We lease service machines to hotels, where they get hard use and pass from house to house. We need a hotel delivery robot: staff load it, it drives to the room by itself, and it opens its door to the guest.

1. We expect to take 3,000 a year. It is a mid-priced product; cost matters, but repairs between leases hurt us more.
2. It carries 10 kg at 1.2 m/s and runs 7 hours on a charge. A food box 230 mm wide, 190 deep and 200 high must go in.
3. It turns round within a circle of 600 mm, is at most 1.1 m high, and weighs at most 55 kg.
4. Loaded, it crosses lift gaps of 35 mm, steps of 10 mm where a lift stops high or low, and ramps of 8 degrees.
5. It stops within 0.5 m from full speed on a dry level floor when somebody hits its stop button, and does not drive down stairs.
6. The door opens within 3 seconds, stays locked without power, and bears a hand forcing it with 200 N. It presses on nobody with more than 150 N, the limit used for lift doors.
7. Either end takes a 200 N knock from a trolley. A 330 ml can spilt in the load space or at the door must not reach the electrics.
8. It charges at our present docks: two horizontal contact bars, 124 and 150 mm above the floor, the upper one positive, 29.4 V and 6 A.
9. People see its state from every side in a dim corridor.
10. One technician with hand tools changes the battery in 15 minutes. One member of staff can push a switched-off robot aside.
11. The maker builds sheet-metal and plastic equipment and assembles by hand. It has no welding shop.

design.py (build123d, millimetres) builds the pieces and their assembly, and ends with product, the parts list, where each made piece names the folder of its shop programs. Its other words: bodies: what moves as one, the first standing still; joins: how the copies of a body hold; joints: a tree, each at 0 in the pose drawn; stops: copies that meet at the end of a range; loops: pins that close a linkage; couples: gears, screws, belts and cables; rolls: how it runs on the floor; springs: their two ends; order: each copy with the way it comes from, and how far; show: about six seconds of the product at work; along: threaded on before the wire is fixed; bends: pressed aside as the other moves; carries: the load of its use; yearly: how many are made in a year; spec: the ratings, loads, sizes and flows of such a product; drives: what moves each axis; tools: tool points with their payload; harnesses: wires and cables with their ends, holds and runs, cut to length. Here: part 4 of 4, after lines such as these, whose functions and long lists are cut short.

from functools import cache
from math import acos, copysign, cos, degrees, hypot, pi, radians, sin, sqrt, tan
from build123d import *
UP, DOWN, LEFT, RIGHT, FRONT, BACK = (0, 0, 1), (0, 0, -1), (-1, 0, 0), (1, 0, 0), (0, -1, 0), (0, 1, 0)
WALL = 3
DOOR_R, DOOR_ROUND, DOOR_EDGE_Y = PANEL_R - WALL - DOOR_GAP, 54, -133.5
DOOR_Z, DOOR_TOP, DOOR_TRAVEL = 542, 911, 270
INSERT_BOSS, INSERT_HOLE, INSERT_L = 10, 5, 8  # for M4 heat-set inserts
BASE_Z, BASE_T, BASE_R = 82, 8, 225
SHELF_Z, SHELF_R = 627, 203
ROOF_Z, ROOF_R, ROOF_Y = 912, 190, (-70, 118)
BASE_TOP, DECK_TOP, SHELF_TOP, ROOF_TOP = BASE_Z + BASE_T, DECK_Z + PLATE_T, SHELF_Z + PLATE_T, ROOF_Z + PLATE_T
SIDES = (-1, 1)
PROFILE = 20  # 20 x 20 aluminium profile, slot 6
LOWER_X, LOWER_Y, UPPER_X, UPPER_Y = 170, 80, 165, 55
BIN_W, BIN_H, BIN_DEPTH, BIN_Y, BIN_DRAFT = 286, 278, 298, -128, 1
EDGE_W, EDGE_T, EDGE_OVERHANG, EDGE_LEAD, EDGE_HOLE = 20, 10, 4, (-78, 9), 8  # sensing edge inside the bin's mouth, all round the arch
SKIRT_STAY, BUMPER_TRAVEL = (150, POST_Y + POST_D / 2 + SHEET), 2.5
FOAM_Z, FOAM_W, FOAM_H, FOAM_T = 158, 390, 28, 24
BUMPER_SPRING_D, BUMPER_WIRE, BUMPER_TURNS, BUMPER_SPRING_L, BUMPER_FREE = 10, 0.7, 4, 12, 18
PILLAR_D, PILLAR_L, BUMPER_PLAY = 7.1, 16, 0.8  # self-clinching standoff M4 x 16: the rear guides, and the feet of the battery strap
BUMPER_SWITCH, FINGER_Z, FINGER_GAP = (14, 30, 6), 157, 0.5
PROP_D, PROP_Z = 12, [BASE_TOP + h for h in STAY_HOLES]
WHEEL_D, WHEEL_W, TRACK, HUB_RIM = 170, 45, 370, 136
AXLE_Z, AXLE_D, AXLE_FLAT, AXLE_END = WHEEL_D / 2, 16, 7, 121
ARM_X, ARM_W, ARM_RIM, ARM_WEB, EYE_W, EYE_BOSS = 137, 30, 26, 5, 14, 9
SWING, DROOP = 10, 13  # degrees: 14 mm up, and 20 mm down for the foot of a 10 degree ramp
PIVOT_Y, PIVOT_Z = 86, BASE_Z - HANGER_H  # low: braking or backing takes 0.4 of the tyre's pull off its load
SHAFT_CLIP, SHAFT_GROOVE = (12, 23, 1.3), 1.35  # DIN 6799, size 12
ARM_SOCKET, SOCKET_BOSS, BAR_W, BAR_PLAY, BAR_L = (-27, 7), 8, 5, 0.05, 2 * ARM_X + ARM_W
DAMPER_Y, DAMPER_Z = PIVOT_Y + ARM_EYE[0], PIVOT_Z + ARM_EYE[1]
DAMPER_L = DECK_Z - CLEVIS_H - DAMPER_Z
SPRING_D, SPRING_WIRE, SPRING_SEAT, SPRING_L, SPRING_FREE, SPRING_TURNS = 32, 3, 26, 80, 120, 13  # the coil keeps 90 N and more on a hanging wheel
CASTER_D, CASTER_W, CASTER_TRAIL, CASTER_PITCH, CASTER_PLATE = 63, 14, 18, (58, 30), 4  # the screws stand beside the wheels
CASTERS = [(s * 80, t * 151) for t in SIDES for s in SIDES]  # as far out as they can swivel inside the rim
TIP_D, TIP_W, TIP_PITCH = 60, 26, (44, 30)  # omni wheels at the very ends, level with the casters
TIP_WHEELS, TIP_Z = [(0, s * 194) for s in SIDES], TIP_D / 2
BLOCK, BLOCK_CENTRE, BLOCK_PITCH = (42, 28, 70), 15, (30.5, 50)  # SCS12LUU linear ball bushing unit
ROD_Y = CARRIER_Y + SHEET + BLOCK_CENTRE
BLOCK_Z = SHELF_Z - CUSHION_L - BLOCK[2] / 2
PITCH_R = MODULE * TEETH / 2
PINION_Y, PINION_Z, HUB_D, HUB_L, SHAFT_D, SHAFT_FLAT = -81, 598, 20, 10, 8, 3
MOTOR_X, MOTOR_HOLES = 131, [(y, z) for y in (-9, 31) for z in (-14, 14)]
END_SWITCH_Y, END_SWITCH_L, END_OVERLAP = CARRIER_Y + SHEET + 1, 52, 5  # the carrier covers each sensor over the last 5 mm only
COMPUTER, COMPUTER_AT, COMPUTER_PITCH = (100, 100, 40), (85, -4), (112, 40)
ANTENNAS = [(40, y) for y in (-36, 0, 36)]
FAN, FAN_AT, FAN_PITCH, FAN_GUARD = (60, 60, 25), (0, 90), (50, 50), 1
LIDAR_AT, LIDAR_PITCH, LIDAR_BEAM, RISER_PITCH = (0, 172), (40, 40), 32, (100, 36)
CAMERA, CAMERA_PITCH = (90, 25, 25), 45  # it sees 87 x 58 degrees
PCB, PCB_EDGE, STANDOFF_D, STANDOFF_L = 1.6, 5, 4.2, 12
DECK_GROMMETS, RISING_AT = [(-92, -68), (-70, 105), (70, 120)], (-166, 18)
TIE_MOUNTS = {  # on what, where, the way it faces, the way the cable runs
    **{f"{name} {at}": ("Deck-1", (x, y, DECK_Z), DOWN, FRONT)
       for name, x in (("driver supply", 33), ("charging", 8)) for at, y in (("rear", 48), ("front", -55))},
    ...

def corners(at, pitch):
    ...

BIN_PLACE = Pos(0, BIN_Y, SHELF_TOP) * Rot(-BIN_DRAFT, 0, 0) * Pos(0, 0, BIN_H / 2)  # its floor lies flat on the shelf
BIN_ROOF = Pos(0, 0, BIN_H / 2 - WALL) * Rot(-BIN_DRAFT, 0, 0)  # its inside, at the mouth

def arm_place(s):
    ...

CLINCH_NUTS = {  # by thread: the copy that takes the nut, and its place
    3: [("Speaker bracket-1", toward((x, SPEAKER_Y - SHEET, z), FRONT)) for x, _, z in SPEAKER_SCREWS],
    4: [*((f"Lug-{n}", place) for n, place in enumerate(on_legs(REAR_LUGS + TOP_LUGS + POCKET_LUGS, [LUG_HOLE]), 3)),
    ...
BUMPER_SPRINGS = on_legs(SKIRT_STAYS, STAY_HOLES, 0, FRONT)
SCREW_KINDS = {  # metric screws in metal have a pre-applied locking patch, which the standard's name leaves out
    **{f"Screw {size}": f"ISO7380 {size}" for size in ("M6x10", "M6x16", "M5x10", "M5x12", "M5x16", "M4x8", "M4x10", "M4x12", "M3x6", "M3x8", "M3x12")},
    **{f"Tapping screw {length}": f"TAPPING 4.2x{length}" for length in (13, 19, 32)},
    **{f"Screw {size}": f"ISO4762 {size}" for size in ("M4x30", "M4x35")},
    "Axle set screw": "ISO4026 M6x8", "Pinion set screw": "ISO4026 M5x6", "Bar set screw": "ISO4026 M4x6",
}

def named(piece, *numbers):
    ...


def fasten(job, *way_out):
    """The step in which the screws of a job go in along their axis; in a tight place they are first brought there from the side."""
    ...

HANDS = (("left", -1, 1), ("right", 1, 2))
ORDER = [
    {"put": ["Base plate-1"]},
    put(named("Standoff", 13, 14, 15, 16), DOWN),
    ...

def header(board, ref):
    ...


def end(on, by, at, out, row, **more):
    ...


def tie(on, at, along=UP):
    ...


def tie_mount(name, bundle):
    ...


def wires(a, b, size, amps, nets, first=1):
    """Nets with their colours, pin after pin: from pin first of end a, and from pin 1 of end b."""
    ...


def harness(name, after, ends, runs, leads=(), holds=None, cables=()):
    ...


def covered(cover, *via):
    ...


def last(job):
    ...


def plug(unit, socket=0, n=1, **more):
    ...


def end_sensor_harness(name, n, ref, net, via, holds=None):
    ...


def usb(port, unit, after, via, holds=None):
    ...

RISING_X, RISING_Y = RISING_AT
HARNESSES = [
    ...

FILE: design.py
    harness(
        "Fan", last("fan"),
        {"board": header("Control", "J9"), "fan": end("Fan-1", "lead", (-15, FAN_AT[1] - FAN[1] / 2, DECK_TOP + 21), FRONT, RIGHT)},
        [covered("twisted", "board", 60, (-26, 38, 296), "fan")],
        wires("board", "fan", "AWG26", 0.2, "+5V_FAN red, FAN black"),
    ),
    harness(
        "Serial link", last("fan"),
        {"board": header("Control", "J8"), "computer": plug("Computer", "serial")},
        [covered("twisted", "board", 75, (-2, -6, 296), "computer")],
        wires("board", "computer", "AWG26", 0.01, "GND black, TX>RX white, RX>TX green"),
    ),
    usb("lidar", plug("Lidar"), last("mast foot"), [139, (95, 145, 283)]),
    usb("camera", plug("Depth camera", n=2), last("shelf"), [240, (78, 180, 420), (93, 125, 330)]),
    usb("door camera", plug("Depth camera"), last("stalk"), [80, "stalk", 110, (38, -174, 290), "deck", 78],
        {"stalk": tie_mount("stalk", 3.5), "deck": tie_mount("door camera", 3.5)}),
    harness(
        "Door board", last("mast foot"),
        {"control": header("Control", "J6"), "door": header("Door", "J1")},
        [covered("braid", "control", 135, (-26, -42, 322), "mast", 115, (-15, -58, 435), (-9, -44, 462), "door")],
        wires(
            "control",
            "door",
            "AWG24",
            1.3,
            "DOOR_UP white, DOOR_DOWN grey, DOOR_A yellow, DOOR_B green, DOOR_AMPS violet, SHUT blue, OPEN brown, +3V3 red, GND black,"
            "COIL violet, +24V orange, EDGE pink",
        ),
        {"mast": tie_mount("door supply", 6)},
    ),
    end_sensor_harness("Shut sensor", 1, "J3", "SHUT", [115, (-28, -50, 598), (-19, -46, 552)]),
    end_sensor_harness("Open sensor", 2, "J4", "OPEN", [130, (-34, -56, 295), "mast", 140, (-38, -50, 470)], {"mast": tie_mount("end sensor", 3)}),
    harness(
        "Sensing edge", last("shelf"),
        {"board": header("Door", "J5"), "edge": end("Sensing edge-1", "lead", (BIN_PLACE * BIN_ROOF * Pos(EDGE_LEAD)).position, UP, BACK)},
        [covered("twisted", "edge", 175, (-88, -106, 918), (-125, -95, 908), (-160, -75, 885), "high", 111, "low", 250, (RISING_X, RISING_Y - 6, SHELF_Z), (-120, -5, 600), "shelf",
                 140, (-20, -30, 570), "board")],
        wires("board", "edge", "AWG26", 0.01, "+3V3 red, EDGE white"),
        {**{name: tie("Upper upright-1", (-UPPER_X - PROFILE / 2 - 1.5, -UPPER_Y - 6, z)) for name, z in (("high", 830), ("low", 720))},
         "shelf": tie_mount("sensing edge", 2.2)},
    ),
    harness(
        "Door motor", last("motor bracket"),
        {"board": header("Door", "J2"), "motor": plug("Door motor")},
        [covered("sleeve", "board", 145, (35, -28, 575), "shelf", 115, (88, 66, 608), "motor")],
        wires("board", "motor", "AWG24", 1.2, "+3V3 blue, GND black, DOOR_A yellow, DOOR_B green, MOTOR_B white, MOTOR_A red"),
        {"shelf": tie_mount("door motor", 4.8)},
    ),
    harness(
        "Head", last("top plate"),
        {
            "board": header("Control", "J7"),
            "computer": plug("Computer", "network"),
            "network": plug("Screen", "network"),
            "screen": plug("Screen", "supply"),
            "stop": plug("Stop button"),
            "power": plug("Button", keyed="white housing"),
            "release": plug("Button", n=2, keyed="blue housing"),
        },
        [
            covered("braid", "board", 185, "low"),
            ["computer", 260, (-25, 32, 325), (-120, 58, 365), "low"],
            covered("braid", "low", 91, "high", 230, (-156, 48, 565), (*RISING_AT, SHELF_Z), "bin", 111, "neck"),
            ["neck", 225, (RISING_X, RISING_Y - 4, ROOF_Z), (-135, 16, 942), "network"],
            covered("braid", "neck", 175, (RISING_X, RISING_Y + 4, ROOF_Z), (-145, 38, 936), "roof"),
            ["roof", 185, (-60, 15, 928), (-85, 5, 932), (-98, 42, 948), "screen"],
            covered("sleeve", "roof", 225, (-10, 48, 926), (2, 100, 930), "stop"),
            ["roof", 185, (-25, 52, 926), (-20, 100, 932), "power"],
            ["roof", 260, (25, 36, 926), (32, 95, 932), "release"],
        ],
        wires("board", "screen", "AWG22", 0.8, "+12V_SCREEN yellow, GND black")
        + wires("board", "stop", "AWG24", 1.3, "+24V orange, COIL violet, +24V orange, STO white", 3)
        + wires("board", "power", "AWG26", 0.01, "WAKE green, GND black", 7)
        + wires("board", "release", "AWG24", 0.9, "AUX brown, FREE blue", 9),
        {
            **{name: tie("Rear upright-1", (-LOWER_X, LOWER_Y - PROFILE / 2 - 4, z)) for name, z in (("low", 430), ("high", 520))},
            **{name: tie("Upper upright-3", (-UPPER_X, UPPER_Y - PROFILE / 2 - 4, z)) for name, z in (("bin", 720), ("neck", 830))},
            "roof": tie_mount("buttons", 6),
        },
        [{"kind": "Cat6", "d": 3.8, "from": "computer", "to": "network"}],
    ),
    harness(
        "Speakers", last("shelf"),
        {"computer": plug("Computer", "audio"), **{side: plug("Speaker", n=n, keyed="label") for side, s, n in HANDS}},
        [
            covered("sleeve", "computer", 140, "upright"),
            covered("twisted", "upright", 310, (100, 130, 455), (-25, 160, 470), (-42, 182, 490), "left"),
            covered("twisted", "upright", 215, (60, 172, 482), "right"),
        ],
        wires("computer", "left", "AWG26", 0.8, "LEFT+ white, LEFT- black") + wires("computer", "right", "AWG26", 0.8, "RIGHT+ red, RIGHT- black", 3),
        {"upright": tie("Rear upright-2", (LOWER_X - PROFILE / 2 - 2, LOWER_Y + 6, 400))},
    ),
]


# ======== Product

def made(material, finish, *names):
    return {name: {"folder": name.lower().replace(" ", "_"), "material": material, "finish": finish} for name in names}


def bought(what, finish, grams, material="ABS", threads=()):
    return {"bought": what, "finish": finish, "grams": grams, "material": material, **({"threads": list(threads)} if threads else {})}


def thread(d, pitch, start, way, length, male=False):
    return {"male": male, "d": d, "pitch": pitch, "from": list(Vector(start)), "to": list(Vector(start) + Vector(way) * length)}


def joint(name, on, at, axis, kind="hinge", **more):
    return {"name": name, "type": kind, "on": on, "moves": name, "at": at, "axis": axis, **more}


HUB_MOTOR = "hub servo motor 6.5 inch, 24 V 150 W, 5 N m, with 6 N m spring-applied brake, sealed bearings, Hall sensors, 4096-count encoder and solid tyre"
CASTER = "twin-wheel swivel plate caster 63 mm, 300 N"
TIP_CASTER = f"double omni wheel {TIP_D} mm in a rigid plate fork, {BASE_Z} high, 600 N"
DAMPER = f"coil-over shock absorber {DAMPER_L} mm, spring 3 N/mm, free length {SPRING_FREE}, with rubber helper spring 45 N/mm"
GEARMOTOR = "self-locking worm gear motor 5840, 24 V 1.2 A 29 W, 60 rpm, 1.5 N m, with encoder and 8 x 27 D-shaft, holds 4 N m at standstill"
STOP_BUTTON = "emergency stop button 22 mm, mushroom head 40, latching, 2 NC contacts, 24 V 3 A"
BUMPERS = ("front bumper", "rear bumper")
WHITE, DARK = "#f2f2ee plastic", "#0d111c plastic"

product = {
    "name": "Hotel delivery robot",
    "yearly": 3000,
    "pieces": {
        **made("ABS", WHITE, "Front skirt", "Rear skirt", "Front waist", "Rear waist", "Left cheek", "Right cheek", "Cap", "LED carrier"),
        **made("ABS", "light grey plastic", "Bin"),
        **made("ABS", "black plastic", "Lidar pocket", "Drip tray"),
        **made("PC", DARK, "Door", "Door liner"),
        **made("acrylic", DARK, "Window", "Rear window"),  # black to the eye, clear to infrared
        **made("acrylic", "#bfe6ff plastic", "Light arc"),  # opal
        **made("TPE", "#22242b plastic", "Rim"),
        **made("silicone", "dark grey rubber", "Mat"),
        **made("foam", "black foam", "Screen gasket", "Battery pad", "Lidar gasket", "Bumper pad"),
        **made("rubber NBR", "black rubber", "Cushion"),
        **made("rubber EPDM", "black rubber", "Drain hose"),
        **made("brass C360", "nickel", "Contact"),
        **made("brass C360", "brass", "Pinion", "Bumper sleeve"),
        **made("acetal (POM)", "white plastic", "Rack"),
        **made("mild steel S235", "zinc steel", "Base plate", "Clevis", "Hanger", "Bump stop", "Motor bracket"),
        **made("steel DC01", "zinc steel", "Stay", "Bumper stay", "Lug", "Mast", "Camera stalk", "Battery tray", "Battery strap", "Lidar riser",
               "Door carrier", "Speaker bracket"),
        **made("aluminium 6061-T6", "aluminium", "Deck", "Shelf", "Top plate", "Rack guide"),
        **made("aluminium 6063-T6", "aluminium", "Front upright", "Rear upright", "Upper upright"),
        **made("aluminium A380", "aluminium", "Arm"),
        **made("free-cutting steel 11SMnPb30", "zinc steel", "Post"),
        **made("stainless steel 303", "stainless steel", "Pivot pin", "Fork pin", "Cross shaft"),
        **made("stainless steel 304", "stainless steel", "Bumper spring"),
        **made("spring steel", "blackened steel", "Torsion bar"),
        **made("hardened shaft steel", "steel", "Guide rod"),
        **made("FR4", "green plastic", "Power board", "Control board", "Door board"),
        "Hub stator": bought(HUB_MOTOR, "steel", 1650, "steel"),
        "Hub rotor": bought(HUB_MOTOR, "dark grey paint", 1250, "aluminium"),
        "Tyre": bought(HUB_MOTOR, "black rubber", 400, "rubber"),
        "Caster plate": bought(CASTER, "zinc steel", 120, "steel"),
        "Caster fork": bought(CASTER, "black plastic", 45, "PA6-GF30"),
        "Caster wheel": bought(CASTER, "grey plastic", 110, "PA6"),
        "Anti-tip fork": bought(TIP_CASTER, "black paint", 135, "steel"),
        "Anti-tip wheel": bought(TIP_CASTER, "black plastic", 85, "PA6"),
        "Damper body": bought(DAMPER, "black paint", 75, "aluminium"),
        "Damper rod": bought(DAMPER, "steel", 70, "steel"),
        "Damper spring": bought(DAMPER, "red paint", 65, "spring steel"),
        "Damper rubber": bought(DAMPER, "black rubber", 6, "rubber"),
        "Bush": bought("flanged plain bush 16 x 18 x 6, flange 24 x 1", "dark grey plastic", 1, "PA6"),
        "Shim": bought("shim washer DIN 988, 16 x 22 x 1", "steel", 1.4, "steel"),
        "Buffer": bought("rubber buffer 15 x 8 with M4 stud", "black rubber", 4, "rubber", [thread(4, 0.7, (0, 0, 0), DOWN, 6, True)]),
        "Linear bearing": bought("linear ball bushing unit SCS12LUU", "aluminium", 200, "aluminium",
                                 [thread(5, 0.8, (x, -BLOCK_CENTRE, z), BACK, 12) for x, z in corners((0, 0), BLOCK_PITCH)]),
        "Door motor": bought(GEARMOTOR, "zinc steel", 330, "steel", [thread(4, 0.7, (0, y, z), LEFT, 8) for y, z in MOTOR_HOLES]),
        "Door motor shaft": bought(GEARMOTOR, "steel", 35, "steel"),
        "End sensor": bought("inductive proximity sensor M8, 2 mm, NPN, 10 to 30 V", "nickel", 20, "brass",
                             [thread(8, 1, (0, END_SWITCH_Y, 0), BACK, END_SWITCH_L, True)]),
        "Battery": bought("lithium-ion battery pack 24 V 36 Ah with protection board, thermistor and CAN charge gauge", "#1e6fd0 plastic", 6600),
        "Servo driver": bought("two-channel hub servo driver 24 V, 15 A a channel, CANopen, STO input, two brake outputs with a 24 V release input",
                               "black paint", 400, "aluminium"),
        "Computer": bought("navigation computer 12 V 15 W with Wi-Fi, 4G and audio amplifier", "dark grey paint", 600, "aluminium",
                           [thread(6.35, 0.706, (x, y, COMPUTER[2]), UP, 5, True) for x, y in ANTENNAS]),
        "Antenna": bought("stub antenna, SMA", "black plastic", 10, "ABS", [thread(6.35, 0.706, (0, 0, 0), UP, 6)]),
        "Lidar": bought("2D lidar, 25 m, USB 5 V 2 W", "black plastic", 120, "PC", [thread(3, 0.5, at, UP, 6) for at in corners((0, 0), LIDAR_PITCH)]),
        "Depth camera": bought("infrared depth camera 90 x 25 x 25, USB 5 V 2 W", "aluminium", 75, "aluminium",
                               [thread(3, 0.5, (s * CAMERA_PITCH / 2, 0, 0), FRONT, 6) for s in SIDES]),
        "Sonar": bought("sealed ultrasonic range sensor 14 mm, 5 V, with 3.3 V logic output", WHITE, 8),
        "Drop sensor": bought("infrared drop sensor 5 V", "black plastic", 6),
        "Stair sensor": bought("time-of-flight range sensor, 2 m, 5 V, with 3.3 V pulse output", "black plastic", 8),
        "Screen": bought("7 inch touch screen computer 12 V 8 W", "#1b2a3f plastic", 420, "glass"),
        "Speaker": bought("boxed speaker 4 ohm 3 W", "black plastic", 30),
        "Fan": bought("fan 60 x 25, 5 V 1 W", "black plastic", 55),
        "Fan guard": bought("perforated fan guard 60 x 60", "zinc steel", 14, "steel"),
        "LED strip": bought("self-adhesive addressable RGB LED strip 10 mm, 12 V 10 W, for 3.3 V logic", "#3c8cff plastic", 45, "silicone"),
        "Bumper switch": bought("self-adhesive rubber switch pad 30 x 14 x 6, closes at 0.5 mm and 4 N, 24 V 1 A", "black rubber", 3, "rubber"),
        "Sensing edge": bought("self-adhesive safety edge 20 x 10, 435 long, bends to R40, closes at 10 N, with 8k2 end resistor", "black rubber", 60, "rubber"),
        "Main switch": bought("round snap-in rocker switch 20 mm, 24 V 10 A", "black plastic", 7, "PA6"),
        "Stop button": bought(STOP_BUTTON, "red plastic", 40, "PA6", [thread(22, 1, (0, 0, 0), DOWN, 12, True)]),
        "Stop button nut": bought("panel nut M22 x 1", "nickel", 4, "brass", [thread(22, 1, (0, 0, 0), UP, 3)]),
        "Button": bought("momentary push button 16 mm, IP67, 24 V 2 A", "stainless steel", 18, "stainless steel", [thread(16, 1, (0, 0, 0), DOWN, 12, True)]),
        "Button nut": bought("panel nut M16 x 1", "nickel", 3, "brass", [thread(16, 1, (0, 0, 0), UP, 3)]),
        "Grommet": bought("rubber grommet for a 30 mm hole in 6 mm plate", "black rubber", 4, "rubber"),
        "Tie mount": bought("self-adhesive cable tie mount 19 x 19", "white plastic", 1),
        "Clip": {"bought": "DIN6799 8"},
        "Shaft clip": {"bought": f"DIN6799 {SHAFT_CLIP[0]}"},
        "Standoff": {"bought": f"STANDOFF M3x{STANDOFF_L}"},
        "Standoff M4": {"bought": f"STANDOFF M4x{PILLAR_L}"},
        "Insert": {"bought": f"INSERT M4x{INSERT_L}"},
        **{f"Clinch nut M{d}": {"bought": f"CLINCH M{d}"} for d in CLINCH_NUTS},
        "Washer": bought("thick washer DIN 7349, 4.3 x 12 x 1.6", "zinc steel", 1, "steel"),
        "Terminal spacer": bought("brass spacer 6 x 3.2 x 7", "nickel", 1, "brass"),
        "Sensor nut": {"bought": "ISO4035 M8x1"},
        **{name: {"bought": standard} for name, standard in SCREW_KINDS.items()},
    },
    "bodies": {
        "frame": ["Base plate-1"],
        **{f"{side} arm": [f"Arm-{n}", f"Hub stator-{n}", *named("Bush", 2 * n + 1, 2 * n + 2), f"Bar set screw-{n}", *fasten(f"{side} axle")["put"]]
           for side, s, n in HANDS},
        **{f"{side} wheel": [f"Hub rotor-{n}", f"Tyre-{n}"] for side, s, n in HANDS},
        **{f"{side} damper": [f"Damper body-{n}", f"Damper spring-{n}"] for side, s, n in HANDS},
        # Each clevis pin floats in both of its bores, and is listed with the outer one
        **{f"{side} damper rod": [f"Damper rod-{n}", f"Damper rubber-{n}", f"Fork pin-{n}", f"Clip-{n + 2}"] for side, s, n in HANDS},
        **{f"caster {n} swivel": [f"Caster fork-{n}"] for n in range(1, 5)},
        **{f"caster {n} wheel": [f"Caster wheel-{n}"] for n in range(1, 5)},
        **{f"anti-tip wheel {n}": [f"Anti-tip wheel-{n}"] for n in (1, 2)},
        "front bumper": ["Front skirt-1", *(name for piece in ("Contact", "Terminal spacer", "Sonar") for name in named(piece, 1, 2)),
                         *named("Bumper sleeve", 1, 2, 3, 4), *named("Washer", 6, 7, 8, 9),
                         *(name for job in ("front skirt", "contacts", "terminals") for name in fasten(job)["put"])],
        "rear bumper": ["Rear skirt-1", "Bumper pad-1", "Main switch-1", *named("Sonar", 3, 4, 5), *named("Stair sensor", 1, 2)],
        "door": ["Door-1", "Door liner-1", "Door carrier-1", "Rack-1", *named("Linear bearing", 1, 2),
                 *(name for job in ("door", "rack", "bushings") for name in fasten(job)["put"])],
        "door pinion": ["Pinion-1", "Door motor shaft-1", "Pinion set screw-1"],
    },
    "joins": [
        # Standoffs and nuts clinch themselves into the sheet; their knurls and undercuts are not drawn
        *([f"Standoff-{4 * k + n}", plate, "press"] for k, plate in enumerate(("Battery tray-1", "Deck-1", "Mast-1", "Base plate-1")) for n in range(1, 5)),
        *([f"Standoff M4-{n}", f"Bumper stay-{(n + 5) // 2}" if n < 5 else "Battery tray-1", "press"] for n in range(1, 9)),
        *([f"Clinch nut M{d}-{n}", on, "press"] for d, places in CLINCH_NUTS.items() for n, (on, _) in enumerate(places, 1)),
        *([f"Insert-{n}", "Cap-1", "press"] for n in range(1, 5)),  # knurled and melted in
        *([f"Bush-{n}", f"Hanger-{n}", "press"] for n in (1, 2)),  # sold oversize for an H7 bore, drawn as fitted
        *([f"Bush-{n}", f"Arm-{(n - 1) // 2}", "press"] for n in range(3, 7)),
        *([f"Drain hose-{n}", "Drip tray-1", "press"] for n in (1, 2)),
        *([f"Cushion-{n}", f"Guide rod-{2 - n % 2}", "press"] for n in range(1, 5)),
        *([f"Sonar-{n}", "Front skirt-1" if n < 3 else "Rear skirt-1", "glue"] for n in range(1, 6)),  # silicone, which can be cut for a change
        *([f"Stair sensor-{n}", "Rear skirt-1", "glue"] for n in (1, 2)),
        ["Door liner-1", "Door-1", "glue"],  # along the rim; the door's four screws clamp its foot
        # Tie mounts, strip, switches, sensing edge, windows, screen and pads stick by adhesive tape
        *([f"Tie mount-{n}", mount[0], "glue"] for n, mount in enumerate(TIE_MOUNTS.values(), 1)),
        *(["LED strip-1", carrier, "glue"] for carrier in named("LED carrier", 1, 2)),
        *([f"Bumper switch-{n}", f"Bumper stay-{n}", "glue"] for n in range(1, 5)),
        ["Sensing edge-1", "Bin-1", "glue"], ["Rear window-1", "Rear waist-1", "glue"],
        ["Window-1", "Front waist-1", "glue"], ["Screen gasket-1", "Cap-1", "glue"], ["Screen-1", "Screen gasket-1", "glue"],
        ["Battery pad-1", "Battery strap-1", "glue"], ["Bumper pad-1", "Rear skirt-1", "glue"],
        ["Main switch-1", "Rear skirt-1", "snap"], ["Mat-1", "Bin-1", "rests"],
    ],
    "joints": [
        *(j for side, s, n in HANDS for j in (
            joint(f"{side} arm", "frame", (s * ARM_X, PIVOT_Y, PIVOT_Z), RIGHT, range=[-SWING, DROOP]),
            joint(f"{side} wheel", f"{side} arm", (s * TRACK / 2, 0, AXLE_Z), LEFT),
            joint(f"{side} damper", "frame", (s * ARM_X, DAMPER_Y, DAMPER_Z + DAMPER_L), RIGHT),
            joint(f"{side} damper rod", f"{side} damper", (s * ARM_X, DAMPER_Y, DAMPER_Z), UP, "slide"))),
        *(j for n, (x, y) in enumerate(CASTERS, 1) for j in (
            joint(f"caster {n} swivel", "frame", (x, y, BASE_Z), UP),
            joint(f"caster {n} wheel", f"caster {n} swivel", (x, y - CASTER_TRAIL, CASTER_D / 2), LEFT))),
        *(joint(f"anti-tip wheel {n}", "frame", (*at, TIP_Z), LEFT) for n, at in enumerate(TIP_WHEELS, 1)),
        *(joint(name, "frame", (0, s * SKIRT_STAY[1], FINGER_Z), (0, -s, 0), "slide", range=[0, BUMPER_TRAVEL]) for name, s in zip(BUMPERS, SIDES)),
        joint("door", "frame", (0, ROD_Y, BLOCK_Z), DOWN, "slide", range=[0, DOOR_TRAVEL]),
        joint("door pinion", "frame", (MOTOR_X, PINION_Y, PINION_Z), RIGHT),
    ],
    "loops": [{"between": [f"{side} damper rod", f"{side} arm"], "at": (s * ARM_X, DAMPER_Y, DAMPER_Z), "axis": RIGHT} for side, s, n in HANDS],
    "stops": [
        *({"joint": f"{side} arm", "at": at, "between": [f"Arm-{n}", f"Buffer-{n + k}"]} for side, s, n in HANDS for at, k in ((DROOP, 0), (-SWING, 2))),
        {"joint": "front bumper", "at": 0, "between": ["Washer-6", "Bumper stay-1"]},
        {"joint": "front bumper", "at": BUMPER_TRAVEL, "between": ["Front skirt-1", "Bumper stay-1"]},
        {"joint": "rear bumper", "at": 0, "between": ["Rear skirt-1", "Washer-10"]},
        {"joint": "rear bumper", "at": BUMPER_TRAVEL, "between": ["Rear skirt-1", "Bumper stay-3"]},
        {"joint": "door", "at": 0, "between": ["Linear bearing-1", "Cushion-3"]},
        {"joint": "door", "at": DOOR_TRAVEL, "between": ["Linear bearing-1", "Cushion-1"]},
    ],
    "couples": [{"follows": "door pinion", "drive": "door", "ratio": degrees(1 / PITCH_R), "between": ["Pinion-1", "Rack-1"]}],

    "springs": [
        *({"copy": f"Damper spring-{n}", "from": [f"{side} damper rod", (s * ARM_X, DAMPER_Y, DAMPER_Z + SPRING_SEAT)],
           "to": [f"{side} damper", (s * ARM_X, DAMPER_Y, DAMPER_Z + SPRING_SEAT + SPRING_L)]} for side, s, n in HANDS),
        {"copy": "Torsion bar-1", **{word: [f"{side} arm", list((arm_place(s) * Pos(ARM_SOCKET)).position)] for word, (side, s, n) in zip(("from", "to"), HANDS)}},
        *({"copy": f"Bumper spring-{k + 1}", "from": ["frame", list(p.position)], "to": [BUMPERS[k // 4], list((p * Pos(0, 0, BUMPER_SPRING_L)).position)]}
          for k, p in enumerate(BUMPER_SPRINGS)),
    ],
    "bends": [*([f"Bumper switch-{n}", "Front skirt-1" if n < 3 else "Rear skirt-1"] for n in range(1, 5)),
              *([f"Damper rubber-{n}", f"Damper body-{n}"] for n in (1, 2))],
    "drives": [
        *({"joint": f"{side} wheel", "by": [f"Hub stator-{n}", f"Hub rotor-{n}"], "rated": 5, "peak": 12, "speed": 810, "brake": True}
          for side, s, n in HANDS),
        # The door board's current limit caps the force. The door has no brake of its own: the worm locks itself
        {"joint": "door", "by": ["Door motor-1", "Door motor shaft-1"], "rated": 80, "peak": 85, "speed": 113, "brake": True},
    ],
    "rolls": {"along": BACK, "wheels": [*([f"{side} wheel", f"Tyre-{n}"] for side, s, n in HANDS),
                                        *([f"caster {n} wheel", f"Caster wheel-{n}"] for n in range(1, 5)),
                                        *([f"anti-tip wheel {n}", f"Anti-tip wheel-{n}"] for n in (1, 2))]},
    "tools": [{"on": "Bin-1", "at": (0, BIN_Y + BIN_DEPTH / 2, SHELF_TOP + WALL), "payload_kg": 10}],
    "carries": [{"on": ["Bin-1"], "newtons": 100}],
    "harnesses": HARNESSES,
    "order": ORDER,
    "show": [
        {"light": True, "seconds": 0.4},
        {"move": {"roll": 500}, "seconds": 1.6},
        {"move": {"door": DOOR_TRAVEL}, "seconds": 2.4},
        {"move": {"door": 0}, "seconds": 2.4},
        {"move": {"roll": 0}, "seconds": 1.6},
    ],
    "spec": {"size": [490, 490 + FOAM_T, 990], "grams": 44100, "volts": 24, "watts": 100, "run_hours": 7,
             "loads": [{"on": "Front skirt-1", "newtons": 200, "way": BACK, "at": (0, -244, PROP_Z[1])},  # a knock
                       {"on": "Door-1", "newtons": 200, "way": DOWN, "at": (0, DOOR_EDGE_Y - 5, DOOR_TOP)}]},  # a hand forcing the door
}
